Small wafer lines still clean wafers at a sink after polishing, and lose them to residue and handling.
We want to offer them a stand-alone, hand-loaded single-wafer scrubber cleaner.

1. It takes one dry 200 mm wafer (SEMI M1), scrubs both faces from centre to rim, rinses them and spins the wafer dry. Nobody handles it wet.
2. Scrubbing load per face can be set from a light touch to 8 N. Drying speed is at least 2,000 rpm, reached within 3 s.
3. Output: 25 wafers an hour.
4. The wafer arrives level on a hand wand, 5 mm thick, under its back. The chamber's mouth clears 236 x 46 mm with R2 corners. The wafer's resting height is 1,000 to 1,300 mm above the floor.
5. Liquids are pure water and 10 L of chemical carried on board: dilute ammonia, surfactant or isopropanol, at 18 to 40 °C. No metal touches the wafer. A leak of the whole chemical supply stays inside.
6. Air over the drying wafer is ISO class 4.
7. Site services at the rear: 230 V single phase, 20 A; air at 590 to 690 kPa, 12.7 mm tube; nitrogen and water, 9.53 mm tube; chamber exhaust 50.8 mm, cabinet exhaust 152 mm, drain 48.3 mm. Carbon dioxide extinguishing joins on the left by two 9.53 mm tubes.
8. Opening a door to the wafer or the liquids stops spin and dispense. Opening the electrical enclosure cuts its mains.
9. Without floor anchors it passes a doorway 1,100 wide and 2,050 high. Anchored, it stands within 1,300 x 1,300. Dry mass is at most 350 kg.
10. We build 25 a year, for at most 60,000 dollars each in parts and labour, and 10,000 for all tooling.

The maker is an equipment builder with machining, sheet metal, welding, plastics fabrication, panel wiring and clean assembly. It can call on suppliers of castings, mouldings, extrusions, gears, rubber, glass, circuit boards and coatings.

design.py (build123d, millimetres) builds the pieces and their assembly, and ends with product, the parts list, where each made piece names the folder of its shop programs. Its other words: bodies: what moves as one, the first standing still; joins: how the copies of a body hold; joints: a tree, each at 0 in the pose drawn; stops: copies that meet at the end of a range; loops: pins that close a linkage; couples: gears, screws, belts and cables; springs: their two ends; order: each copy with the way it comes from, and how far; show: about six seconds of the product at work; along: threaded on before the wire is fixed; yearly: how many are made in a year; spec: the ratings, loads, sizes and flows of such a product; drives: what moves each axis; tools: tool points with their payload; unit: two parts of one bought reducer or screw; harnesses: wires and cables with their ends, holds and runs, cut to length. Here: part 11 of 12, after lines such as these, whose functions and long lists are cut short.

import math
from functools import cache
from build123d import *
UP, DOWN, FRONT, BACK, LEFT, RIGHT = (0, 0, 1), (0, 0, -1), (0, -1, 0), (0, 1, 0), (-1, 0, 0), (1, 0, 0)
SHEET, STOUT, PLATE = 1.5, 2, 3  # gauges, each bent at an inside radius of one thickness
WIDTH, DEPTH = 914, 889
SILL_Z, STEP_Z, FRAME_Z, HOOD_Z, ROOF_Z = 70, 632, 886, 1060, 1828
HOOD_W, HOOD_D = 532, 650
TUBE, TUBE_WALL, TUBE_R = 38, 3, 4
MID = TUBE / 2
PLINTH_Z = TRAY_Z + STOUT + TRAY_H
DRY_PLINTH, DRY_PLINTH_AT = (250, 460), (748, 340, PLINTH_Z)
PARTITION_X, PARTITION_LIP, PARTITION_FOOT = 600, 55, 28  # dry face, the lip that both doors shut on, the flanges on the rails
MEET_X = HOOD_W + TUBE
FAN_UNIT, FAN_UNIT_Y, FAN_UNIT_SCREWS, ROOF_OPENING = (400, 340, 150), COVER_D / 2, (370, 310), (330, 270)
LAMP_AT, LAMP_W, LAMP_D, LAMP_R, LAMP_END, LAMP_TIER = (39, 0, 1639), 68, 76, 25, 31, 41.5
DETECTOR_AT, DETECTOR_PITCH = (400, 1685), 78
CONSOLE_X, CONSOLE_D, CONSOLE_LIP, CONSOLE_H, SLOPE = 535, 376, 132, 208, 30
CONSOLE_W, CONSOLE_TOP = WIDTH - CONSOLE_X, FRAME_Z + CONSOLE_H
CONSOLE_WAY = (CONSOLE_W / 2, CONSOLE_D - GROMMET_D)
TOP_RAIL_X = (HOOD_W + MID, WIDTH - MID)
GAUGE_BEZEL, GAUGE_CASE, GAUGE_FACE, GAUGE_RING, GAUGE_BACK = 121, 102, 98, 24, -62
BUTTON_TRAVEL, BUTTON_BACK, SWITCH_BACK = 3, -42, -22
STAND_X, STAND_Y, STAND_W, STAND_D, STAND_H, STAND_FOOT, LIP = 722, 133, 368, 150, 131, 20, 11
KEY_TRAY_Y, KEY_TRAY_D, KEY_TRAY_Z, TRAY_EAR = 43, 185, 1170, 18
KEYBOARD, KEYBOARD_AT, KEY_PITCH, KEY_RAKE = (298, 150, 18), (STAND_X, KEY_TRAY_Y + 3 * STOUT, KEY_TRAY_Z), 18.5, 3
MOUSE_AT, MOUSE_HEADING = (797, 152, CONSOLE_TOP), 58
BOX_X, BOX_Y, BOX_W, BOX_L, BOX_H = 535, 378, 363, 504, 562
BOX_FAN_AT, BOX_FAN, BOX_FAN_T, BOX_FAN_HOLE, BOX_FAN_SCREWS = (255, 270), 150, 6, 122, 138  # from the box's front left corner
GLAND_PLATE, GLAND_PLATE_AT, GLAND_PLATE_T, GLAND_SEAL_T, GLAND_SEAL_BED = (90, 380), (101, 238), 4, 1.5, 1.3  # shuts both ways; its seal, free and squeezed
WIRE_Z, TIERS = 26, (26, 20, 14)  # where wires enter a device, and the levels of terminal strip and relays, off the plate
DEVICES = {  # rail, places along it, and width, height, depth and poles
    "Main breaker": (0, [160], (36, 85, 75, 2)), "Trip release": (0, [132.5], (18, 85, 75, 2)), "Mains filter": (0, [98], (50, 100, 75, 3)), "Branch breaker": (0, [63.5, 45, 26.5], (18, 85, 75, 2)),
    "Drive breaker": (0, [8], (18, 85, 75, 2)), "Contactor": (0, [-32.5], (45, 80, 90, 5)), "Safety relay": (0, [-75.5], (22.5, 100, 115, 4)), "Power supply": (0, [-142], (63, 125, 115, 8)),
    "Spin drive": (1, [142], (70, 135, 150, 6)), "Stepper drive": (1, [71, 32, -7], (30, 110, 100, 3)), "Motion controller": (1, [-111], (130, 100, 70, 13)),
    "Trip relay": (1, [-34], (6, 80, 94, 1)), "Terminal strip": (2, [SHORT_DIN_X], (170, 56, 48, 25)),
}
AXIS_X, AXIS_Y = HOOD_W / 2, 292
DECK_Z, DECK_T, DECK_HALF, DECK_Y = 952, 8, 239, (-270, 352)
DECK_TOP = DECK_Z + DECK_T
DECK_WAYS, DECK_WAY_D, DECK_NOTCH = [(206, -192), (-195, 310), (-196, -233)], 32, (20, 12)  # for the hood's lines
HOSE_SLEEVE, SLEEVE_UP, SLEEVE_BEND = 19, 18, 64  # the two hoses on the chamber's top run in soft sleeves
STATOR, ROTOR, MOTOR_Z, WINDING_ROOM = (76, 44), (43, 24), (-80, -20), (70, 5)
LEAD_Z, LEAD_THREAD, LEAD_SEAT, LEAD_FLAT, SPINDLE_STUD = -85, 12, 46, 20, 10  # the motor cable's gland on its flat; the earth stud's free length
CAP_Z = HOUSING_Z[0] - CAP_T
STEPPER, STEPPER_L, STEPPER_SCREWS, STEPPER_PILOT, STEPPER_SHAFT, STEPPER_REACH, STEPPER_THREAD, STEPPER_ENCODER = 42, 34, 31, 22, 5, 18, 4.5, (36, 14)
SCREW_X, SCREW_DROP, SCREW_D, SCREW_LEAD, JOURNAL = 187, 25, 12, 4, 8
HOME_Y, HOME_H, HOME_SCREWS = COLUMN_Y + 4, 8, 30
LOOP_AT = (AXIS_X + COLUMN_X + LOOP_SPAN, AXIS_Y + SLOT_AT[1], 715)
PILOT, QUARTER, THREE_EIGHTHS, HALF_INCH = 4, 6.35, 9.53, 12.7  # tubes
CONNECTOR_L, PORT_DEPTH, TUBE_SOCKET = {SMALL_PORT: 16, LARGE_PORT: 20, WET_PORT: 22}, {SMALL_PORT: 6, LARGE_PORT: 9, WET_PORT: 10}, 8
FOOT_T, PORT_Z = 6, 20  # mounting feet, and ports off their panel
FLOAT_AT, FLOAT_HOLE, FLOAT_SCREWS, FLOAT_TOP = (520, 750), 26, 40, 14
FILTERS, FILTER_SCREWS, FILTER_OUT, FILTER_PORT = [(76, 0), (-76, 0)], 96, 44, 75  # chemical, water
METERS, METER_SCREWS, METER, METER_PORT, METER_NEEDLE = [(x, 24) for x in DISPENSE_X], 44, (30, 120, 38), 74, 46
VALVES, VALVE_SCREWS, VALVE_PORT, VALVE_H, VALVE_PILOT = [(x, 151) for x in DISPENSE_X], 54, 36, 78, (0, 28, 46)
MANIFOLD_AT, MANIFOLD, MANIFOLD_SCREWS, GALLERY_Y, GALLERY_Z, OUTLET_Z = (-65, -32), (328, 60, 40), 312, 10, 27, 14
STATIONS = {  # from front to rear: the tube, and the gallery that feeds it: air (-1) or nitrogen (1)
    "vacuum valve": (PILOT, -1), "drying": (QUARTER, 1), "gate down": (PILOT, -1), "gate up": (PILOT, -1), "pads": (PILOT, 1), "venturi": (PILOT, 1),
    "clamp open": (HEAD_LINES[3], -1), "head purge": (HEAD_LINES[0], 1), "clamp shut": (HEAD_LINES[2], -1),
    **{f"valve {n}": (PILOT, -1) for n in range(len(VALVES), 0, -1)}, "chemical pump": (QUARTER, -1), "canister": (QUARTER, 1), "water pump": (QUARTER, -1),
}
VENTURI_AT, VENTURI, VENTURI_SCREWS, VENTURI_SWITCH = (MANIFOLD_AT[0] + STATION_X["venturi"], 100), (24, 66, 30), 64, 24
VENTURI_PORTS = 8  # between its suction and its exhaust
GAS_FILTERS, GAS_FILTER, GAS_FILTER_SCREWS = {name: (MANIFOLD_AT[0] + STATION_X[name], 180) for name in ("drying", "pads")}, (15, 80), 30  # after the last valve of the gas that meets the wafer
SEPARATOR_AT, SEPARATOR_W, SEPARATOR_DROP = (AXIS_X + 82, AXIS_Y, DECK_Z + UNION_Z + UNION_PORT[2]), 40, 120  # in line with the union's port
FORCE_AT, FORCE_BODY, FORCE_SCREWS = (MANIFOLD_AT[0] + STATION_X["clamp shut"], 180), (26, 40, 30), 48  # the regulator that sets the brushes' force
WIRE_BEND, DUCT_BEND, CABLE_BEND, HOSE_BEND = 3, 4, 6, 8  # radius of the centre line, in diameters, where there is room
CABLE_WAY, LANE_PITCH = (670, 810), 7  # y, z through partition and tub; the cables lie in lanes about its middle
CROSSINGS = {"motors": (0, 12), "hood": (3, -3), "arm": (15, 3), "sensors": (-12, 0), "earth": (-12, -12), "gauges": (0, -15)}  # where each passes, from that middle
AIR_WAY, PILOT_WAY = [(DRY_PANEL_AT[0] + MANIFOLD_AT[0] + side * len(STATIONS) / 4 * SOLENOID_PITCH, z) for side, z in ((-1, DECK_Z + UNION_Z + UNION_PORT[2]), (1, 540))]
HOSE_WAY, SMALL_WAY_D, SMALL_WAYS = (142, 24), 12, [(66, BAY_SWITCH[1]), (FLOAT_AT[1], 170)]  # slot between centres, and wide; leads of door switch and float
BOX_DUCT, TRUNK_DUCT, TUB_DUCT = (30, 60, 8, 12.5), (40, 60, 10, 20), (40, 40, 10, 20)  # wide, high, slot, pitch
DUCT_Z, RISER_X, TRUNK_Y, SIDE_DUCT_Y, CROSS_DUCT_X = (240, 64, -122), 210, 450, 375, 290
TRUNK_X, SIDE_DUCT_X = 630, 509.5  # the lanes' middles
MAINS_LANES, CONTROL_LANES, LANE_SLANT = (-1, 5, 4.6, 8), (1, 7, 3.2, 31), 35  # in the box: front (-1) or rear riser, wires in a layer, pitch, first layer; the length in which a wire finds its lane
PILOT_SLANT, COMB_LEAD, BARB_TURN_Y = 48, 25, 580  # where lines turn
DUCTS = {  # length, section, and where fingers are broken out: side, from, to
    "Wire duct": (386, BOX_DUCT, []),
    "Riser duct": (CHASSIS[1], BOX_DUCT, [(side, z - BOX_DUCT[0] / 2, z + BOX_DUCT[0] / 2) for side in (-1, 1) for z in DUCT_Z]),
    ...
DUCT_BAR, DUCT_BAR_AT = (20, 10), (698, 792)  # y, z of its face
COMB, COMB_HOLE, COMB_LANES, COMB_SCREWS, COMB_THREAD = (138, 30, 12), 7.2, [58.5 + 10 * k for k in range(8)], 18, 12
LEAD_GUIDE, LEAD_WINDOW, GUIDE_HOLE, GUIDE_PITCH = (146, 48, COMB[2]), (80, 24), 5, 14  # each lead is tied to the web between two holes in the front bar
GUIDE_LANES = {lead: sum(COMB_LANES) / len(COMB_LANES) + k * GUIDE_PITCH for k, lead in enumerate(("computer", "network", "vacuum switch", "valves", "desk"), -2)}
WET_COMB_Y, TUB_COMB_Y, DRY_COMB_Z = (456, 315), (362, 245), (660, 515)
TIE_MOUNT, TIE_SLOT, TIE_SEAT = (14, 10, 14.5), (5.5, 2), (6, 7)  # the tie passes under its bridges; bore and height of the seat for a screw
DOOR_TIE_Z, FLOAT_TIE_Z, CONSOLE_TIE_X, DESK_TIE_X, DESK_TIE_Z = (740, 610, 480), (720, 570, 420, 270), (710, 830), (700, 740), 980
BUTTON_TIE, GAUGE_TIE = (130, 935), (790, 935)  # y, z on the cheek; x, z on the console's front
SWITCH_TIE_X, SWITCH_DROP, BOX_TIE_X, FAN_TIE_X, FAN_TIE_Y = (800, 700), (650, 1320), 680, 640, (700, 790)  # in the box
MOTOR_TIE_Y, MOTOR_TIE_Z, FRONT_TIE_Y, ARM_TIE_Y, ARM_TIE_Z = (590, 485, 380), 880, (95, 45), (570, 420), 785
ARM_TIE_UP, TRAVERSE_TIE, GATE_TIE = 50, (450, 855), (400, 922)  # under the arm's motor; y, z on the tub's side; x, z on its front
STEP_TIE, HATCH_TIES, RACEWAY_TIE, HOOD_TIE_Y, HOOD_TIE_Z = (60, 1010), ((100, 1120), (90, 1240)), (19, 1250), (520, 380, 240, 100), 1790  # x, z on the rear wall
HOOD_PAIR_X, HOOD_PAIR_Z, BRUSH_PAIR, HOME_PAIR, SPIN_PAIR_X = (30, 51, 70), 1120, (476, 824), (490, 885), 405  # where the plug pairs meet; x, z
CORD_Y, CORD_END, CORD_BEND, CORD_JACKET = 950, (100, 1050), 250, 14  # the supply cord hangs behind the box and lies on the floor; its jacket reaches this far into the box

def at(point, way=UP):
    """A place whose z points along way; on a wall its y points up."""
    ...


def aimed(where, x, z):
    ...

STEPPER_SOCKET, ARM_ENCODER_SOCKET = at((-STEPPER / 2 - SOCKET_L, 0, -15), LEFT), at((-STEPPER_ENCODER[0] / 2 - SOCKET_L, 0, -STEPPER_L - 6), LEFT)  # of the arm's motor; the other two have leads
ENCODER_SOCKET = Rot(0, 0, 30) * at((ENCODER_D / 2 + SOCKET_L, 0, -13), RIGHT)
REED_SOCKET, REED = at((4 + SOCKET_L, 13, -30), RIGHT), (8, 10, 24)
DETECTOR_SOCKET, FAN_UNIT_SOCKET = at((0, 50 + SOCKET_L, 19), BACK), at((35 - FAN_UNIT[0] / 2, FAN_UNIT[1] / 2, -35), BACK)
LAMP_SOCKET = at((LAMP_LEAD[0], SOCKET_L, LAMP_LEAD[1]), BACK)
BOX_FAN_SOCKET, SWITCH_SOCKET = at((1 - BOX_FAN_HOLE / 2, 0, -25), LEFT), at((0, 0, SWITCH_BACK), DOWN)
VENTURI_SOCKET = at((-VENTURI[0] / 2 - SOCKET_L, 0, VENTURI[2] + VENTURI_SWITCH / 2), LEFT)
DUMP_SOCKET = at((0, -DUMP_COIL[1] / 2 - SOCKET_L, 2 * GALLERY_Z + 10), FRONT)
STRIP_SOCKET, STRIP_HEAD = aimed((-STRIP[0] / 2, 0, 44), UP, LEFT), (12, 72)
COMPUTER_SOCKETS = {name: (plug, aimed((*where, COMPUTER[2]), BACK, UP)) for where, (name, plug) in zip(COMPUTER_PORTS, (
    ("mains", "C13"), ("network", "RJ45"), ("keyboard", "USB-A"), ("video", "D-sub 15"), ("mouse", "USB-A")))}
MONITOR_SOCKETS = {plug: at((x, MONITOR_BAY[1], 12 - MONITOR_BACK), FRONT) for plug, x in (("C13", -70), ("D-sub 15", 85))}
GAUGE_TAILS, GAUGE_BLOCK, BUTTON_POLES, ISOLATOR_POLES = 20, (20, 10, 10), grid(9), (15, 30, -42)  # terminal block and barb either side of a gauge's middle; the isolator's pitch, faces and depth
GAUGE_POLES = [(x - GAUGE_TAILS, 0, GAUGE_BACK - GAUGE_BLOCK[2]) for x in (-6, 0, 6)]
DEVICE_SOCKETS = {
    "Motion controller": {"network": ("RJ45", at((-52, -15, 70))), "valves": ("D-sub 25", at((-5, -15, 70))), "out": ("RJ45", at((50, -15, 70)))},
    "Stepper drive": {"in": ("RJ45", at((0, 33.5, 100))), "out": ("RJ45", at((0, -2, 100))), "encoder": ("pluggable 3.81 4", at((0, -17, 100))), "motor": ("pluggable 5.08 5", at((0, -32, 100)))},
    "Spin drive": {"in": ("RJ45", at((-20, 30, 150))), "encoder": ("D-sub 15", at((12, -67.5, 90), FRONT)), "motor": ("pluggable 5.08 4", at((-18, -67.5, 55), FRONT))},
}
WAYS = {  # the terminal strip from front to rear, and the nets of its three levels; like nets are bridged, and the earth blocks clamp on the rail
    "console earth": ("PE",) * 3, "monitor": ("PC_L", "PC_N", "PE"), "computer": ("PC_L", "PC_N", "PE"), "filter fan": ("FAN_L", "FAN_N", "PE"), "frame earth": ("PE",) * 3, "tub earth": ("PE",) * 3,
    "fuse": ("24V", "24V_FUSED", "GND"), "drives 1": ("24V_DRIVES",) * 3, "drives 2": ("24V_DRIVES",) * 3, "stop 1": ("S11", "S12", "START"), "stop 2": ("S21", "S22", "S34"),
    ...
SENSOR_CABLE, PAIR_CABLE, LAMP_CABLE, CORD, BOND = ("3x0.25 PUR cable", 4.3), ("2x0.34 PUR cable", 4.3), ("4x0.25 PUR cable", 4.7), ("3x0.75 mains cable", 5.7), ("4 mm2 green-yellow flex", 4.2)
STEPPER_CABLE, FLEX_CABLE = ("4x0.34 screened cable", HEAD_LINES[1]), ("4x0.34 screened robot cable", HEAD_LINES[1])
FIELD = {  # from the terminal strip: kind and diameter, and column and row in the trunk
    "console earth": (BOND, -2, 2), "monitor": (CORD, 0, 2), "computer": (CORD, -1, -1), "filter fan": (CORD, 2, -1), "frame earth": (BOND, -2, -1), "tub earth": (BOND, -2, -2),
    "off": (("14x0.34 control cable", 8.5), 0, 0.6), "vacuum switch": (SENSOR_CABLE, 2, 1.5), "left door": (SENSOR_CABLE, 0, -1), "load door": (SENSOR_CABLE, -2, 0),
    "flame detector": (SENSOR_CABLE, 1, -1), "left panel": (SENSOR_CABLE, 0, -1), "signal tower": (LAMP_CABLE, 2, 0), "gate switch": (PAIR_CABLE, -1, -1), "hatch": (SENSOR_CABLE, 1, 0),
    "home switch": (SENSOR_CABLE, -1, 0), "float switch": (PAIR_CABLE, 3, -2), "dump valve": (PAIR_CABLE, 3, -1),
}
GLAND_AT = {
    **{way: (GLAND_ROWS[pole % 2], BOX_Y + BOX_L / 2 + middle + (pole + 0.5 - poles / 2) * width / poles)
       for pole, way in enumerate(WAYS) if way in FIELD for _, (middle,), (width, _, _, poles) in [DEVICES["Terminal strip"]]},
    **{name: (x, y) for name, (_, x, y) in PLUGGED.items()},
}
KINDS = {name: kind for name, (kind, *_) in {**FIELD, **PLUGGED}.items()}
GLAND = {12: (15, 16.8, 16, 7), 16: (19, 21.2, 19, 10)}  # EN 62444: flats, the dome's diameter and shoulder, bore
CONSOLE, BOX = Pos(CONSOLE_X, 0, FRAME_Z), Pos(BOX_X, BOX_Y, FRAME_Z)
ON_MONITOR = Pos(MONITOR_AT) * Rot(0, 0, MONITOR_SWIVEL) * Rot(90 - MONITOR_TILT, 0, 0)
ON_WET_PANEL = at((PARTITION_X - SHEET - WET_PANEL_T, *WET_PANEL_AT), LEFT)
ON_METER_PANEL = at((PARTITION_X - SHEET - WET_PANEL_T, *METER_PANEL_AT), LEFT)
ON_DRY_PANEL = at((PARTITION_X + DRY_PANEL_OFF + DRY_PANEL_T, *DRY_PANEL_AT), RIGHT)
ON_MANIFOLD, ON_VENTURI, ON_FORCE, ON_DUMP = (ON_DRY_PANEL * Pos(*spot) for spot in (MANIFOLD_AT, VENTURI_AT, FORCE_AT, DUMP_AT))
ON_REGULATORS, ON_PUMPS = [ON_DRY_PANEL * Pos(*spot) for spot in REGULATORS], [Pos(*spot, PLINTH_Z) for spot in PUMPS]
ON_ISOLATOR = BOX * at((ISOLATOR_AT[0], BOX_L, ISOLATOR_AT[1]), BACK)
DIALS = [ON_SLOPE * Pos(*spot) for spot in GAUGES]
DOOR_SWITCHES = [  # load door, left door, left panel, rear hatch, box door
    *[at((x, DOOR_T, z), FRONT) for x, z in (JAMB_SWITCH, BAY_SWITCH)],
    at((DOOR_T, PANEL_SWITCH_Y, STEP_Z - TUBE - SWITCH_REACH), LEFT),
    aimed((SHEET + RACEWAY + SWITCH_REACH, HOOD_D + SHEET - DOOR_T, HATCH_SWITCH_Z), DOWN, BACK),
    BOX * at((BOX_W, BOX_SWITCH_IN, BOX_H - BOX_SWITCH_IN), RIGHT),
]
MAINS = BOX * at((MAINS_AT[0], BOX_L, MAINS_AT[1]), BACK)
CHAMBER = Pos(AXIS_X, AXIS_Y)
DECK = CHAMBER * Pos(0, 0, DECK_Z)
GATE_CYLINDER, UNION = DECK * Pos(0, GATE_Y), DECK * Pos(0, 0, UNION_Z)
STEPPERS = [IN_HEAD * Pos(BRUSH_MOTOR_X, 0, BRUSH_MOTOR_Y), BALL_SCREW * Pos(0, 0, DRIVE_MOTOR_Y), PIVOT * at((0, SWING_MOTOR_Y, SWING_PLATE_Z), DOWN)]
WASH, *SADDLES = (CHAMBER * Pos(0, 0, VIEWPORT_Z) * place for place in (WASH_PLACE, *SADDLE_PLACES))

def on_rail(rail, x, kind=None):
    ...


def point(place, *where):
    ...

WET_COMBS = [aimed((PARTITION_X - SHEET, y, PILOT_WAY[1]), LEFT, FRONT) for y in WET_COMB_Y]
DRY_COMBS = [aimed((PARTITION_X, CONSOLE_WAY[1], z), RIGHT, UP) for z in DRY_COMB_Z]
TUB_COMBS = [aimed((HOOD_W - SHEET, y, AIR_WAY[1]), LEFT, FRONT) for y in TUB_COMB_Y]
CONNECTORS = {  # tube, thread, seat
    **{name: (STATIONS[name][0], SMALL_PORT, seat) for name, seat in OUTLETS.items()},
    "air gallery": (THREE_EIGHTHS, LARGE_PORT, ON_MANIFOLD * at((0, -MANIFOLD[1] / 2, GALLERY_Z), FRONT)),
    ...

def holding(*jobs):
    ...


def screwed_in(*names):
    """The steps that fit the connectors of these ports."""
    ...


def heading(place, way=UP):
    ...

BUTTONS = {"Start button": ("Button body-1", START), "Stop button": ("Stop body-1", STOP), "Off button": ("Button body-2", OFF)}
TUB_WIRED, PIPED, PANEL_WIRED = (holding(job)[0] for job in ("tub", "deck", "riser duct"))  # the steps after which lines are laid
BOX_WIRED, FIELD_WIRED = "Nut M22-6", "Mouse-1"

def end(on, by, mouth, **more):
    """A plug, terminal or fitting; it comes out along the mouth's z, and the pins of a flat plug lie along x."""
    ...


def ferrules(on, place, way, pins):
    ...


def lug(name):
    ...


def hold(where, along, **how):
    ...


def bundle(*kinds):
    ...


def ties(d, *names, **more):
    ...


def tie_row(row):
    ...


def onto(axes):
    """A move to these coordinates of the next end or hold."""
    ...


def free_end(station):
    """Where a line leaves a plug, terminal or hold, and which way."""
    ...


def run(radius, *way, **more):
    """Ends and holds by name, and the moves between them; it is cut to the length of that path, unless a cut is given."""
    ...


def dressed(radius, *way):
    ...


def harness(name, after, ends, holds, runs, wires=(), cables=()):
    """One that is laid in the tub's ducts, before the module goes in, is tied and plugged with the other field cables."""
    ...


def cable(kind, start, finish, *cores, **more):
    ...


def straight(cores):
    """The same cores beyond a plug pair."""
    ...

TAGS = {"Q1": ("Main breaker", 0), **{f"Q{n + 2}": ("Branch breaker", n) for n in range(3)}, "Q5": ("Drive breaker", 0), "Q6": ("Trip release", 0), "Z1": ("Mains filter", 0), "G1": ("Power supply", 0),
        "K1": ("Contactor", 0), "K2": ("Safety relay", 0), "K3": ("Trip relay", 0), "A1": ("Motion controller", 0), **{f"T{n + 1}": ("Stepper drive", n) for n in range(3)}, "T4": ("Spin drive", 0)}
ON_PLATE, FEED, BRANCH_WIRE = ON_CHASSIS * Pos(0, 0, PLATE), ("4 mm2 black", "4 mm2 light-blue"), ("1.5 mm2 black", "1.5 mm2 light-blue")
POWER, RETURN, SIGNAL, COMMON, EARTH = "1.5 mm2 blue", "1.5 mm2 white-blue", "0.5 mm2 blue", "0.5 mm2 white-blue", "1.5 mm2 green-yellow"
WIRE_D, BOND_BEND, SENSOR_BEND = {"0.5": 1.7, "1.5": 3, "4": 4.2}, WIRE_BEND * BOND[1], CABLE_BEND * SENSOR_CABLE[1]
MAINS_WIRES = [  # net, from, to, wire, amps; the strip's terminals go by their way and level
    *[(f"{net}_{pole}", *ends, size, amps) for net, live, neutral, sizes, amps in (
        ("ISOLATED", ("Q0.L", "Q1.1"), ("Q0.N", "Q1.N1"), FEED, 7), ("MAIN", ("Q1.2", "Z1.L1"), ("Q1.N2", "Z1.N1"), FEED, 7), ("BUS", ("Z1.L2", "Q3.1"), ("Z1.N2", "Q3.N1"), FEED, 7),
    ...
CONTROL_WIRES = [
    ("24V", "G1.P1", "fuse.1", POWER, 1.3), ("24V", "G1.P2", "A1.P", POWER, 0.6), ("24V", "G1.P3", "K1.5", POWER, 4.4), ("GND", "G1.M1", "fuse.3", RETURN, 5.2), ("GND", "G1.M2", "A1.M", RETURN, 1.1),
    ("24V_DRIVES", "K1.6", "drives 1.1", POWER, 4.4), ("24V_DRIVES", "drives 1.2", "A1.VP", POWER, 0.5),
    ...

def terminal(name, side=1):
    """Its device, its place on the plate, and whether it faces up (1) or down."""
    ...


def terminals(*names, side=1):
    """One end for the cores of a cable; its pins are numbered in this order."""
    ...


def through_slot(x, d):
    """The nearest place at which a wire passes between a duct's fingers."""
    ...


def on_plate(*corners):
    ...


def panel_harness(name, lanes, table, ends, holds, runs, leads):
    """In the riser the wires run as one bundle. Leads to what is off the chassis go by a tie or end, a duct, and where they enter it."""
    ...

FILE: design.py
def isolator(side):
    pitch, face, depth = ISOLATOR_POLES
    return ferrules("Isolator-1", ON_ISOLATOR, (0, side, 0), {pin: (k * pitch, side * face, depth) for k, pin in enumerate(("L", "N", "PE"), -1)})


def panel_wiring():
    """The leads to isolator, earth stud and box fan are connected once the chassis is in the box, and tied to its rear wall and roof."""
    fan, (behind, within) = BOX * Pos(*BOX_FAN_AT, BOX_H) * BOX_FAN_SOCKET, (RISER_X + BOX_DUCT[0] * side for side in (1, -0.5))
    return [
        panel_harness("Panel mains", MAINS_LANES, MAINS_WIRES, {"Q0": {**isolator(1), "after": BOX_WIRED}, "stud": {**lug("box"), "after": BOX_WIRED}}, ties(bundle(*[BOND] * 3), "feed", after=BOX_WIRED),
                      [dressed(BOND_BEND, "Q0", onto("z"), {"x": BOX_TIE_X + LANE_SLANT, "y": None}, "feed")],
                      {"Q0": ("feed", 0, (behind, DUCT_Z[0]), (within, DUCT_Z[0])), "stud": ("stud", 2, (behind + 5, DUCT_Z[2]), (within, DUCT_Z[2]))}),
        panel_harness("Panel control", CONTROL_LANES, CONTROL_WIRES, {"fan": end("Box fan-1", "Micro-Fit 2", fan)}, ties(2 * WIRE_D["0.5"], *tie_row("fan"), after=BOX_WIRED),
                      [run(SENSOR_BEND, "fan", point(fan, 0, -35, 50), onto("xz"), *tie_row("fan"), cover="twisted")], {"fan": ("fan 2", 0, (RISER_X, DUCT_Z[0] + BOX_DUCT[0]))}),
    ]


def supply_cord():
    d, cores = GLAND[16][3], [("SITE_L", "L", "brown", 7), ("SITE_N", "N", "blue", 7), ("PE", "PE", "green-yellow", 0)]
    ends = {"site": end("", "open", at((*CORD_END, d / 2 + 0.5), RIGHT)), "jacket": hold(point(MAINS, 0, 0, -CORD_JACKET), FRONT, by="strip"), "Q0": isolator(-1)}
    runs = [run(CORD_BEND, "site", onto("x"), {"y": CORD_Y, "z": None}, "gland", "jacket"), dressed(BOND_BEND, "jacket", onto("y"), "Q0")]
    return harness("Supply cord", BOX_WIRED, ends, {"gland": hold(point(MAINS, 0, 0, 15), FRONT, by="Mains gland-1")}, runs,
                   [[net, f"jacket.{pin}", f"Q0.{pin}", f"4 mm2 {colour}", amps] for net, pin, colour, amps in cores],
                   [cable(("3x4 mains cable", d), "site", "jacket", *[(net, pin, pin, *rest) for net, pin, *rest in cores])])


def sensor_cores(signal, feed, common):
    """Pins and colours by IEC 60947-5-2."""
    return [(signal, "1", "4", "black", 0.05), (feed, "2", "1", "brown", 0.1), (common, "3", "3", "blue", 0.1)]


def door_switch(number, **more):
    return end(f"Door switch-{number}", "M12 4", DOOR_SWITCHES[number - 1] * SWITCH_SOCKET, **more)


def box_switch():
    d, holds, relay = SENSOR_CABLE[1], ties(SENSOR_CABLE[1], *tie_row("box"), after=BOX_WIRED), terminal("K3.P")[1]
    before, y, z = point(ON_PLATE.inverse(), holds["box 3"]["at"]).X, DUCT_Z[1] + 8, WIRE_Z + 22
    way = on_plate((before, y, z), (relay.X - 2 * LANE_SLANT, y, z), (through_slot(relay.X, d), y, relay.Z))
    return harness("Box door switch", PANEL_WIRED, {"switch": door_switch(5, after=BOX_WIRED), "K3": terminals("K3.A1", "K3.P", "K3.M")}, holds,
                   [run(SENSOR_BEND, "switch", "box 1", "box 2", onto("x"), "box 3"), dressed(DUCT_BEND * d, "box 3", {"z": way[0].Z}, *way, "K3")],
                   cables=[cable(SENSOR_CABLE, "K3", "switch", *sensor_cores("BOX_OPEN", "24V_FUSED", "GND"))])


def device_plug(tag, socket):
    kind, copy = TAGS[tag]
    (rail, places, _), (plug, mouth) = DEVICES[kind], DEVICE_SOCKETS[kind][socket]
    return end(f"{kind}-{copy + 1}", plug, on_rail(rail, places[copy], kind) * mouth, keyed=f"label {tag} {socket}")


def drive_bus():
    """Patch leads loop from the controller through the drives."""
    kind, chain = ("Cat6 patch cable", 4), ("A1", "T3", "T2", "T1", "T4")
    links = [(f"{a} out", f"{b} in") for a, b in zip(chain, chain[1:])]
    ends = {name: device_plug(*name.split()) for link in links for name in link}
    runs = [run(CABLE_BEND * kind[1], a, {"x": free_end(ends[b])[0].X + CABLE_BEND * kind[1]}, onto("yz"), b) for a, b in links]
    return harness("Drive bus", BOX_WIRED, ends, {}, runs, cables=[cable(kind, *link) for link in links])


def bond(name, after, first, last, *way, radius=BOND_BEND, **more):
    return harness(name, after, {first: lug(first), last: lug(last)}, {}, [run(radius, first, *way, last, **more)], [["PE", f"{first}.1", f"{last}.1", BOND[0]]])


# Field cables are laid from their plugs toward the box, pushed up through the gland plate's seal, and only then given their ferrules or plugs there
SLANT_Z = FRAME_Z - 12


def glands(*names):
    return {f"{name} gland": hold((*GLAND_AT[name], FRAME_Z + STOUT + GLAND_SEAL_BED / 2), DOWN, by="Gland seal-1") for name in names}


def lane(middle, number):
    return middle + number * LANE_PITCH


def in_trunk(name, *way):
    """From the gland plate down into its lane, and on through the ducts."""
    (_, d), column, row = FIELD[name]
    drop = {"z": SLANT_Z}, {"x": lane(TRUNK_X, column), "z": lane(CABLE_WAY[1], row)}
    return dressed(DUCT_BEND * d, f"{name} gland", *drop, *way)


def crossing(name):
    """Where a harness is gathered to pass the grommets of partition and tub."""
    return {"way": hold(Vector(MEET_X, *CABLE_WAY) + (0, *CROSSINGS[name]), LEFT)}


def to_crossing(name):
    return in_trunk(name, onto("y"), "way")


def cross_duct(y, z):
    """Into the cross duct, this far from its middle."""
    return {"x": HOOD_W - 12}, {"x": CROSS_DUCT_X + DUCTS["Cross duct"][0] / 2, "y": CABLE_WAY[0] + y, "z": DUCT_BAR_AT[1] + z}


def field_harness(name, ways, ends, holds, runs, wires=(), cables=(), after=FIELD_WIRED):
    """Cables that start on these ways of the terminal strip, on all three levels unless an end says otherwise."""
    strip = {way: {**ends.get(way, terminals(*[f"{way}.{tier}" for tier in (1, 2, 3)], side=-1)), "fitted_in_place": True} for way in ways}
    inside = [run(CABLE_BEND * KINDS[way][1], way, f"{way} gland") for way in ways]
    return harness(name, after, {**ends, **strip}, {**glands(*ways), **holds}, inside + runs, wires, cables)


def drive_harness(name, plugs, ends, holds, runs, cables, after=FIELD_WIRED):
    """Cables that start at sockets of the controller or the drives."""
    first = {line: {**device_plug(*socket.split()), "fitted_in_place": True} for line, socket in plugs.items()}
    inside = [run(radius, line, *[{"x": free_end(plug)[0].X + radius}, {"z": plug["at"][2] - 1.5 * radius}] * (plug["out"] == list(RIGHT)), f"{line} gland")
              for line, plug in first.items() for radius in [CABLE_BEND * KINDS[line][1] + 5]]
    return harness(name, after, {**first, **ends}, {**glands(*plugs), **holds}, inside + runs, cables=cables)


def sensor(way, plug, holds, *runs):
    cores = sensor_cores(*WAYS[way])[:int(KINDS[way][0][0])]
    return field_harness(way.capitalize() + " cable", [way], {"plug": plug}, holds, list(runs), cables=[cable(KINDS[way], way, "plug", *cores)])


def guides(lead, d, *numbers):
    """Ties on the upper (1) and lower lead guide."""
    return {f"guide {n}": hold(point(DRY_COMBS[n - 1], GUIDE_LANES[lead], (d - LEAD_WINDOW[1]) / 2), DOWN, tie=f"Lead guide-{n}") for n in numbers}


def to_guide():
    return onto("y"), {"z": AIR_WAY[1] - 20}, {"x": None, "z": DRY_COMB_Z[0] + COMB_LEAD}


def earth_bonds():
    ways = {"console": (onto("y"), onto("z"), *tie_row("earth"), onto("x")),
            "frame": (onto("y"), {"z": AIR_WAY[1] + 10}),
            "tub": ({"y": CABLE_WAY[0] + CROSSINGS["earth"][0], "z": CABLE_WAY[1] + CROSSINGS["earth"][1]}, onto("x"), onto("z"), "tub", onto("y"))}
    return [field_harness(f"{stud.title()} bond", [way], {way: terminals(f"{way}.1", side=-1), "stud": lug(stud)}, ties(BOND[1], *[move for move in moves if isinstance(move, str)]),
                          [in_trunk(way, *moves, "stud")], [["PE", f"{way}.1", "stud.1", BOND[0]]]) for stud, moves in ways.items() for way in [f"{stud} earth"]]


def cord_cores(way, pins, amps):
    return [(net, str(n), pin, colour, amps * (net != "PE")) for n, (net, pin, colour) in enumerate(zip(WAYS[way], pins, ("brown", "blue", "green-yellow")), 1)]


def computer(socket):
    plug, mouth = COMPUTER_SOCKETS[socket]
    return end("Computer-1", plug, Pos(DRY_PLINTH_AT) * mouth, **({"keyed": "label; either port serves"} if plug == "USB-A" else {}))


def monitor(plug):
    return end("Monitor-1", plug, ON_MONITOR * MONITOR_SOCKETS[plug])


def over_desk(x, y, z):
    """Up through the console's grommet, this far from its middle."""
    return {"x": CONSOLE_X + CONSOLE_WAY[0] + x, "y": CONSOLE_WAY[1] + y, "z": CONSOLE_TOP - COMB_LEAD}, {"z": z}

def computer_cables():
    bend, shelf = CABLE_BEND * CORD[1], CONSOLE_TOP + STAND_H
    leads = {"video": ("VGA video cable", 6), "keyboard": ("USB cable", 4), "mouse": ("USB cable", 3)}
    desk, mouse = bundle(*leads.values()), Pos(MOUSE_AT) * Rot(0, 0, MOUSE_HEADING) * at((58, 0, 8), RIGHT)
    return [
        field_harness("Computer cord", ["computer"], {"plug": computer("mains")}, guides("computer", CORD[1], 1, 2),
                      [in_trunk("computer", *to_guide(), "guide 1"), run(bend, "guide 1", "guide 2", "plug")],
                      cables=[cable(CORD, "computer", "plug", *cord_cores("computer", ("L", "N", "PE"), 1.1))]),
        field_harness("Monitor cord", ["monitor"], {"plug": monitor("C13")}, ties(CORD[1], "desk 1"),
                      [in_trunk("monitor", onto("y"), {"z": FRAME_Z - MID}, {"x": None, "z": DESK_TIE_Z - bend}, "desk 1"),
                       run(bend, "desk 1", *over_desk(-12, 6, shelf - 60), {"x": 665, "z": shelf + 30}, onto("xy"), "plug")],
                      cables=[cable(CORD, "monitor", "plug", *cord_cores("monitor", ("L", "N", "PE"), 0.2))]),
        drive_harness("Network cable", {"network": "A1 network"}, {"plug": computer("network")}, guides("network", KINDS["network"][1], 1, 2),
                      [dressed(bend, "network gland", {"z": SLANT_Z - 10}, {"x": lane(TRUNK_X, 1), "z": CABLE_WAY[1]}, *to_guide(), "guide 1"), run(bend, "guide 1", "guide 2", "plug")],
                      [cable(KINDS["network"], "network", "plug")]),
        harness("Desk leads", FIELD_WIRED,
                {**{f"{name} port": computer(name) for name in leads}, "video": monitor("D-sub 15"), "mouse": end("Mouse-1", "lead", mouse),
                 "keyboard": end("Keyboard-1", "lead", Pos(KEYBOARD_AT) * at((-30, KEYBOARD[1], 14), BACK))},
                {**guides("desk", desk, 1, 2), **ties(desk, "desk 2")},
                [*[run(bend, f"{name} port", "guide 2") for name in leads], run(2 * bend, "guide 2", "guide 1", "desk 2", cover="ties"),
                 run(bend, "desk 2", *over_desk(6, 8, shelf - 60), {"x": 810, "z": shelf + 30}, onto("xy"), "video"),
                 run(bend, "desk 2", *over_desk(-2, -8, KEY_TRAY_Z + 14), "keyboard"),
                 run(CABLE_BEND * 3, "desk 2", *over_desk(8, -4, CONSOLE_TOP + 22), (WIDTH - 70, STAND_Y + STAND_D + 20, CONSOLE_TOP + 3), point(mouse, 0, -4, 50), "mouse", cut=335)],
                cables=[cable(kind, f"{name} port", name, amps=0.1) for name, kind in leads.items()]),
    ]


def bay_cables():
    coils = [name.upper().replace(" ", "_") + "_COIL" for name in (*STATIONS, "venturi off")]
    colours = "white brown green yellow grey pink blue red black violet grey-pink red-blue white-green brown-green white-yellow yellow-brown white-grey grey-brown white-pink".split()  # DIN 47100
    valves = [(net, str(n), str(n), colour, 0.03) for n, (net, colour) in enumerate(zip(coils, colours), 1)] + [("GND", pin, pin, colour, 0.27) for pin, colour in (("24", "brown-red"), ("25", "white-black"))]
    bend, (float_y, float_z) = DUCT_BEND * KINDS["valves"][1], SMALL_WAYS[1]
    return [
        drive_harness("Valve cable", {"valves": "A1 valves"}, {"plug": end("Valve strip-1", "D-sub 25", ON_MANIFOLD * Pos(0, 0, MANIFOLD[2]) * STRIP_SOCKET)}, guides("valves", KINDS["valves"][1], 1, 2),
                      [run(bend + 5, "valves gland", {"x": lane(TRUNK_X, 3), "z": CABLE_WAY[1]}, *to_guide(), "guide 1"), run(bend + 5, "guide 1", "guide 2", onto("xz"), "plug")],
                      [cable(KINDS["valves"], "valves", "plug", *valves)]),
        sensor("vacuum switch", end("Venturi-1", "M8 3", ON_VENTURI * VENTURI_SOCKET), guides("vacuum switch", SENSOR_CABLE[1], 1),
               in_trunk("vacuum switch", *to_guide(), "guide 1"), run(2 * SENSOR_BEND, "guide 1", onto("z"), "plug")),
        sensor("left door", door_switch(2, exit=list(RIGHT)), ties(SENSOR_CABLE[1], *tie_row("door")),
               in_trunk("left door", onto("y"), "door 1"), run(SENSOR_BEND, *tie_row("door"), {"x": TRUNK_X, "z": None}, "plug")),
        field_harness("Float and dump valve", ["float switch", "dump valve"],
                      {"float": end("Float switch-1", "lead", Pos(*FLOAT_AT, PLINTH_Z + FLOAT_TOP)), "valve": end("Dump valve-1", "M12 4", ON_DUMP * DUMP_SOCKET, fitted_in_place=True)},
                      ties(bundle(PAIR_CABLE, PAIR_CABLE), *tie_row("float")),
                      [*[in_trunk(way, {"y": float_y + off}, {"z": AIR_WAY[1] - 5}, "float 1") for way, off in (("float switch", -10), ("dump valve", 0))], run(SENSOR_BEND, *tie_row("float")),
                       run(SENSOR_BEND, "float 4", {"x": TRUNK_X, "z": float_z}, onto("x"), "float"),
                       run(SENSOR_BEND, "float 4", {"z": float_z + 50}, {"y": None, "z": float_z + 5}, onto("x"), "valve")],
                      cables=[cable(PAIR_CABLE, "float switch", "float", ("FLOAT", "1", "2", "black", 0.03), ("+24V", "2", "1", "brown", 0.03)),
                              cable(PAIR_CABLE, "dump valve", "valve", ("DUMP", "1", "4", "black", 0.1), ("GND", "3", "3", "blue", 0.1))]),
    ]


def console_wiring():
    """The console is wired on the bench, and plugged in behind the head rail."""
    loads = {"stop 1": ("stop.11", "stop.12", "start.13"), "stop 2": ("stop.21", "stop.22", "start.14"), "off": ("off.12", "off.11"),
             **{f"gauge {n}": [f"gauge {n}.{pin}" for pin in ("OUT", "P", "M")] for n in (1, 2)}}
    cores = [(f"{way}.{tier}", net, load) for way, pins in loads.items() for tier, (net, load) in enumerate(zip(WAYS[way], pins), 1)]
    kind, wire = KINDS["off"], (SIGNAL, WIRE_D["0.5"])
    meet, loom = (sum(CONSOLE_TIE_X) / 2, TUBE + TIE_MOUNT[2] + kind[1] / 2, FRAME_Z - MID), bundle(*[wire] * len(cores))
    ends = {**{name: ferrules(body, place, DOWN, {pin: (*where, BUTTON_BACK) for pin, where in zip(pins.split(), BUTTON_POLES)})
               for name, pins, (body, place) in zip(("start", "stop", "off"), ("13 14", "11 12 21 22", "11 12"), BUTTONS.values())},
            **{f"gauge {n}": ferrules(f"Gauge case-{n}", dial, DOWN, dict(zip(("OUT", "P", "M"), GAUGE_POLES))) for n, dial in enumerate(DIALS, 1)}}
    return [
        field_harness("Console cable", ["off"],
                      {"off": terminals(*[name for name, *_ in cores], side=-1), "plug": end("", "Mini-Fit 2x7", aimed(meet, UP, LEFT), mates="Console.plug")}, ties(kind[1], "rail 1"),
                      [run(DUCT_BEND * kind[1], "off gland", {"x": TRUNK_X, "z": lane(CABLE_WAY[1], FIELD["off"][2])}, onto("y"), {"x": CONSOLE_TIE_X[0] - 25, "z": None}, "rail 1", cut=645),
                       run(0, "rail 1", "plug")],
                      cables=[cable(kind, "off", "plug", *[(net, str(n), str(n), "black", 0.1) for n, (_, net, _) in enumerate(cores, 1)])]),  # numbered cores
        harness("Console", "Nut M22-3", {**ends, "plug": end("", "Mini-Fit 2x7", aimed(meet, UP, RIGHT), mates="Console cable.plug", after=FIELD_WIRED)},
                {**ties(loom, "rail 2", after=FIELD_WIRED), **ties(loom, "buttons"), **ties(bundle(*[wire] * 6), "gauges")},
                [run(SENSOR_BEND, "plug", "rail 2", {"x": TOP_RAIL_X[1] - TUBE + 4}, {"y": None, "z": FRAME_Z}, {"x": None, "z": BUTTON_TIE[1] - 20}, "buttons", cover="braid"),
                 *[run(SENSOR_BEND, "buttons", name) for name in ("start", "stop", "off")],
                 run(SENSOR_BEND, "buttons", {"z": BUTTON_TIE[1] + 20}, {"x": GAUGE_TIE[0] + 50, "y": None, "z": None}, "gauges", cover="ties"),
                 *[run(SENSOR_BEND, "gauges", onto("x"), point(dial, -GAUGE_TAILS, 0, GAUGE_BACK - 50), f"gauge {n}") for n, dial in enumerate(DIALS, 1)]],
                [[net, f"plug.{n}", load, COMMON if net == "GND" else SIGNAL, 0.1] for n, (_, net, load) in enumerate(cores, 1)]),
    ]


def hood_wiring():
    """The hood is wired on the bench; its three plug pairs hang under the raceway, within reach of the hatch."""
    lines = {  # plug pair and cores
        "filter fan": ("M12 power 3", cord_cores("filter fan", ("1", "3", "PE"), 0.3)),
        "signal tower": ("M12 4", [*[(net, str(n), pin, colour, 0.06) for n, (net, pin, colour) in enumerate(zip(WAYS["signal tower"], "124", ("brown", "white", "black")), 1)], ("GND", "4", "3", "blue", 0.2)]),
        "flame detector": ("M8 3", sensor_cores(*WAYS["flame detector"])),
    }
    pairs = [{f"{way} pair": end("", plug, at((x, HOOD_D - 20, HOOD_PAIR_Z), out), mates=f"{other}.{way} pair", after=FIELD_WIRED) for (way, (plug, _)), x in zip(lines.items(), HOOD_PAIR_X)}
             for out, other in ((DOWN, "Hood"), (UP, "Hood cables"))]
    deck, loom, bend = point(DECK, *DECK_WAYS[1]), bundle(*map(KINDS.get, lines)), CABLE_BEND * CORD[1]
    ways, mouth = [*lines, "hatch", "left panel"], CROSS_DUCT_X - DUCTS["Cross duct"][0] / 2
    return [
        field_harness("Hood cables", ways,
                      {**pairs[0], "signal tower": terminals(*[f"signal tower.{n}" for n in (1, 2, 3)], "gate switch.3", side=-1),
                       "hatch switch": door_switch(4, exit=list(DOWN)), "left panel switch": door_switch(3, exit=list(FRONT))},
                      {**crossing("hood"), "duct": hold((mouth, CABLE_WAY[0] - 8, DUCT_BAR_AT[1] - 5), LEFT),
                       **ties(bundle(*map(KINDS.get, ways[:-1])), "step"), **ties(SENSOR_CABLE[1], *tie_row("rear wall"), "left rail")},
                      [*map(to_crossing, ways), dressed(bend, "way", *cross_duct(-8, -5), "duct"),
                       run(bend, "duct", {"x": deck.X}, {"y": deck.Y, "z": DECK_Z - 60}, {"z": DECK_TOP + 10}, "step", cover="ties"),
                       *[run(bend, "step", pair) for pair in pairs[0]], run(SENSOR_BEND, "step", *tie_row("rear wall"), "hatch switch"),
                       run(SENSOR_BEND, "duct", onto("x"), {"y": None, "z": STEP_Z + TUBE}, "left rail", onto("xz"), "left panel switch")],
                      cables=[*[cable(KINDS[way], way, f"{way} pair", *cores) for way, (_, cores) in lines.items()],
                              *[cable(KINDS[way], way, f"{way} switch", *sensor_cores(*WAYS[way])) for way in ways[len(lines):]]], after=TUB_WIRED),
        harness("Hood", holding("filter fan")[0],
                {**pairs[1], "filter fan": end("Filter fan unit-1", "C13", Pos(AXIS_X, FAN_UNIT_Y, ROOF_Z - PLATE) * FAN_UNIT_SOCKET),
                 "signal tower": end("Lamp base-1", "M8 4", Pos(LAMP_AT) * LAMP_SOCKET),
                 "flame detector": end("Flame detector-1", "M12 4", at((SHEET, *DETECTOR_AT), RIGHT) * DETECTOR_SOCKET, exit=list(BACK))},
                {**ties(loom, "raceway", "roof 1"), **ties(LAMP_CABLE[1], *tie_row("roof")[1:])},
                [*[run(bend, pair, "raceway") for pair in pairs[1]], run(bend + 10, "raceway", onto("z"), "roof 1", cover="ties", dressed=True, **{"in": "Hood raceway-1"}),
                 run(bend, "roof 1", "filter fan"), run(bend, "roof 1", "flame detector"), run(bend, *tie_row("roof"), {"y": HOOD_TIE_Y[-1] / 2}, onto("xz"), "signal tower")],
                cables=[cable(KINDS[way], f"{way} pair", way, *[(net, pin, {"FAN_L": "L", "FAN_N": "N"}.get(net, pin), *rest) for net, pin, _, *rest in straight(cores)]) for way, (_, cores) in lines.items()]),
    ]


# Process module: its motors and switches are plugged in from below, through the tub's floor. The motor cables are tied to the wall, over the sensors' duct
def numbered_cores(name, nets, colours, amps):
    return [(net if net == "PE" else f"{name}_{net}", str(n), str(n), colour, amps * (net != "PE")) for n, (net, colour) in enumerate(zip(nets.split(), colours.split()), 1)]


def stepper_cores(name):
    return numbered_cores(name.upper(), "A1 A2 B1 B2 PE", "brown white blue black grey", 1.3)  # the fifth is the screen's drain wire


SPIN_CORES, MOTOR_BEND = numbered_cores("SPIN", "U V W PE", "black brown grey green-yellow", 4), CABLE_BEND * KINDS["spin"][1]
MOTOR_PAIRS = {  # plug, and its mouth on the side of the drive
    "spin": ("M17 4", at((SPIN_PAIR_X, AXIS_Y, DECK_Z + LEAD_Z), RIGHT)), "brush": ("M12 5", at((BRUSH_PAIR[0], LOOP_AT[1], BRUSH_PAIR[1]))),
    "traverse": ("M12 5", at((HOOD_W - SHEET - TIE_MOUNT[2] - STEPPER_CABLE[1] / 2, MOTOR_TIE_Y[2], TRAVERSE_TIE[1]), BACK)), "home switch": ("M8 3", at((HOME_PAIR[0], AXIS_Y + HOME_Y, HOME_PAIR[1]), DOWN)),
}


def pair_end(name, other, turned=False):
    plug, mouth = MOTOR_PAIRS[name]
    return end("", plug, mouth * Rot(180 * turned, 0, 0), mates=other, keyed=f"label {name}", after=FIELD_WIRED)


def module_wiring():
    encoder = numbered_cores("ENCODER", "0V 5V A AN B BN Z ZN", "white brown green yellow grey pink blue red", 0.1)
    arm_encoder = numbered_cores("ARM", "5V DATA 0V DATA_N", "brown white blue black", 0.1)
    lines, arm, sensors = ("spin", "encoder", "traverse", "brush"), ("arm", "arm encoder"), ("home switch", "gate switch", "load door")
    spin_gland, home = DECK * at((LEAD_SEAT, 0, LEAD_Z), RIGHT), DECK * at((SCREW_X + HOME_SCREWS / 2 + 5, HOME_Y, -HOME_H / 2), RIGHT)
    return [
        drive_harness("Motor cables", dict(zip(lines, ("T4 motor", "T4 encoder", "T2 motor", "T3 motor"))),
                      {"spin pair": pair_end("spin", "Spin motor.pair"), "traverse pair": pair_end("traverse", "Traverse motor.pair"),
                       "brush pair": {**pair_end("brush", "Brush head.pair"), "exit": list(BACK)}, "encoder plug": end("Encoder-1", "M12 8", DECK * Pos(0, 0, CAP_Z) * ENCODER_SOCKET)},
                      {**crossing("motors"), **ties(bundle(*map(KINDS.get, lines)), "motors 1"), **ties(bundle(*map(KINDS.get, lines[:2])), "motors 2", "motors 3"), **ties(STEPPER_CABLE[1], "traverse tie")},
                      [*[run(MOTOR_BEND, f"{line} gland", onto("z"), {"x": PARTITION_X, "y": CABLE_WAY[0] + (GLAND_AT[line][1] - CABLE_WAY[0]) / 4}, "way") for line in lines],
                       run(MOTOR_BEND, "way", {"x": SIDE_DUCT_X - 14}, "motors 1", cover="ties"), run(MOTOR_BEND, *tie_row("motors")), run(MOTOR_BEND, "motors 3", onto("y"), "spin pair"),
                       run(MOTOR_BEND, "motors 3", {"y": AXIS_Y + 45}, {"x": AXIS_X + 90, "y": AXIS_Y + 52, "z": None}, "encoder plug"),
                       run(MOTOR_BEND, "motors 1", "traverse tie", "traverse pair"), run(MOTOR_BEND, "motors 1", "brush pair")],
                      [cable(KINDS["spin"], "spin", "spin pair", *SPIN_CORES), cable(KINDS["encoder"], "encoder", "encoder plug", *encoder),
                       *[cable(KINDS[line], line, f"{line} pair", *stepper_cores(line)) for line in lines[2:]]]),
        harness("Spin motor", "Motor gland-1",
                {"motor": end("Spin stator-1", "lead", DECK * at((STATOR[1] / 2 + 2, 0, MOTOR_Z[0] - KINDS["spin"][1] / 2), RIGHT)),
                 "pair": {**pair_end("spin", "Motor cables.spin pair", True), "fitted_in_place": True}},
                {"gland": hold(point(spin_gland, 0, 0, 12), RIGHT, by="Motor gland-1")}, [run(0, "motor", "gland", "pair")], cables=[cable(KINDS["spin"], "pair", "motor", *SPIN_CORES)]),
        harness("Traverse motor", "Stepper case-2", {"motor": end("Stepper case-2", "lead", STEPPERS[1] * at((-STEPPER / 2, 0, 8 - STEPPER_L), LEFT)), "pair": pair_end("traverse", "Motor cables.traverse pair", True)},
                {}, [run(MOTOR_BEND, "motor", onto("x"), "pair")], cables=[cable(FLEX_CABLE, "pair", "motor", *stepper_cores("traverse"))]),
        drive_harness("Arm cables", dict(zip(arm, ("T1 motor", "T1 encoder"))),
                      {"arm plug": end("Arm stepper case-1", "M12 5", STEPPERS[2] * STEPPER_SOCKET, exit=list(DOWN)), "arm encoder plug": end("Arm stepper case-1", "M8 4", STEPPERS[2] * ARM_ENCODER_SOCKET)},
                      {**crossing("arm"), **ties(bundle(*map(KINDS.get, arm)), *tie_row("arm"))},
                      [*[run(MOTOR_BEND, f"{line} gland", onto("yz"), "way") for line in arm], dressed(MOTOR_BEND, "way", *cross_duct(18, 10), onto("x"), "arm 1"),
                       run(MOTOR_BEND, "arm 1", "arm 2", onto("y"), "arm 3", "arm plug"), run(MOTOR_BEND, "arm 3", {"x": TUBE / 3, "z": None}, "arm encoder plug")],
                      [cable(KINDS["arm"], "arm", "arm plug", *stepper_cores("arm")), cable(KINDS["arm encoder"], "arm encoder", "arm encoder plug", *arm_encoder)], TUB_WIRED),
        field_harness("Module sensors", sensors,
                      {"home switch plug": pair_end("home switch", "Home switch.pair"), "gate switch plug": end("Gate cylinder-1", "M8 3", GATE_CYLINDER * REED_SOCKET), "load door plug": door_switch(1, exit=list(DOWN))},
                      {**crossing("sensors"), "duct": hold((SIDE_DUCT_X, SIDE_DUCT_Y - DUCTS["Side duct"][0] / 2, CABLE_WAY[1]), FRONT), **ties(SENSOR_CABLE[1], *tie_row("front"), "gate")},
                      [*map(to_crossing, sensors), run(SENSOR_BEND, "way", onto("x"), onto("y"), "home switch plug"), dressed(SENSOR_BEND, "way", onto("x"), "duct"),
                       run(SENSOR_BEND, "duct", onto("y"), "front 2", onto("z"), "gate", "gate switch plug"),
                       run(SENSOR_BEND, "duct", onto("y"), "front 1", point(DECK, *DECK_WAYS[0]) + (4, -7, -20), {"z": DECK_TOP + 5}, {"x": None, "y": None, "z": HOOD_Z - 40}, "load door plug")],
                      cables=[cable(KINDS[way], way, f"{way} plug", *sensor_cores(*WAYS[way])[:int(KINDS[way][0][0])]) for way in sensors], after=TUB_WIRED),
        harness("Home switch", "Home switch-1", {"switch": end("Home switch-1", "lead", home), "pair": pair_end("home switch", "Module sensors.home switch plug", True)}, {},
                [run(SENSOR_BEND, "switch", onto("x"), "pair")], cables=[cable((SENSOR_CABLE[0], 3.8), "pair", "switch", *straight(sensor_cores(*WAYS["home switch"])))]),
    ]


# Hoses: polyurethane for air, PFA for nitrogen, vacuum and liquids
AIR, PFA = "blue PU hose", "white PFA hose"


def fitting(on, place, where, way, depth=0):
    """The hose is pushed this far into it."""
    return end(on, "fitting", place * at(where, way) * Pos(0, 0, -depth))


def socket(name):
    _, thread, seat = CONNECTORS[name]
    return fitting(screwed_in(name)[0]["put"][0], seat, (0, 0, CONNECTOR_L[thread]), UP, TUBE_SOCKET)


def in_line(on, place, half, z, side, x=0):
    """The upper (1) or lower port of a part on a panel."""
    return fitting(on, place, (x, side * half, z), (0, side, 0), TUBE_SOCKET)


def venturi(x, side):
    return in_line("Venturi-1", ON_VENTURI, VENTURI[1] / 2, OUTLET_Z, side, x * VENTURI_PORTS / 2)


def gas_filter(station, side):
    return in_line({"drying": "Drying filter-1", "pads": "Pad filter-1"}[station], ON_DRY_PANEL * Pos(*GAS_FILTERS[station]), GAS_FILTER[1] / 2, OUTLET_Z, side)


def force_regulator(side):
    return in_line("Force regulator-1", ON_FORCE, FORCE_BODY[1] / 2, OUTLET_Z, side)


def meter(number, side):
    return in_line(f"Flow meter-{number + 1}", ON_METER_PANEL * Pos(*METERS[number]), METER_PORT, PORT_Z, side)


def valve(number, side):
    return in_line(f"Valve-{number + 1}", ON_METER_PANEL * Pos(*VALVES[number]), VALVE_PORT, PORT_Z, side)


def filter_port(number, side):
    return in_line(("Filter-1", "Water filter-1")[number], ON_WET_PANEL * Pos(*FILTERS[number]), FILTER_PORT, FILTER_OUT, side)


def pump(number, where, way):
    return fitting(("Pump-1", "Water pump-1")[number], ON_PUMPS[number], where, way, TUBE_SOCKET)


def separator(way):
    return fitting("Vacuum separator-1", Pos(SEPARATOR_AT), Vector(way) * (SEPARATOR_DROP if way == DOWN else SEPARATOR_W / 2), way)


def to_tub(hole):
    return {"z": AIR_WAY[1]}, {"x": point(TUB_COMBS[0], COMB_LANES[hole]).X}


def to_bay(hole):
    return {"z": PILOT_WAY[1]}, {"x": point(WET_COMBS[0], COMB_LANES[hole]).X}


def hoses(name, after, lines, *tied):
    """Each line is its kind, diameter, first fitting, moves and last fitting."""
    ends = {f"{line} {side}": port for line, (_, _, first, *_, last) in lines.items() for side, port in (("from", first), ("to", last))}
    return harness(name, after, ends, ties(QUARTER, *tied), [run(HOSE_BEND * d, f"{line} from", *way, f"{line} to") for line, (_, d, _, *way, _) in lines.items()],
                   cables=[cable((kind, d), f"{line} from", f"{line} to") for line, (kind, d, *_) in lines.items()])

def sleeved(name, first, below, deck, above, saddle, last):
    """A tube that comes up through the deck, and arches over the chamber's top in a sleeve, which is clipped into a saddle."""
    holds = {**ties(QUARTER, *[move for move in below if isinstance(move, str)]), "deck": hold(point(CHAMBER, *DECK_WAYS[deck], DECK_TOP + SLEEVE_UP), UP),
             "saddle": hold(point(SADDLES[saddle], 0, 0, SLEEVE_UP), heading(SADDLES[saddle], LEFT), by=f"Hose saddle-{saddle + 1}")}
    runs = [run(HOSE_BEND * QUARTER, "from", *below, "deck"), run(SLEEVE_BEND, "deck", *above, "saddle", "to", cover="white conduit 14")]
    return harness(name, "Thumb screw-1", {"from": first, "to": last}, holds, runs, cables=[cable((PFA, QUARTER), "from", "to")])
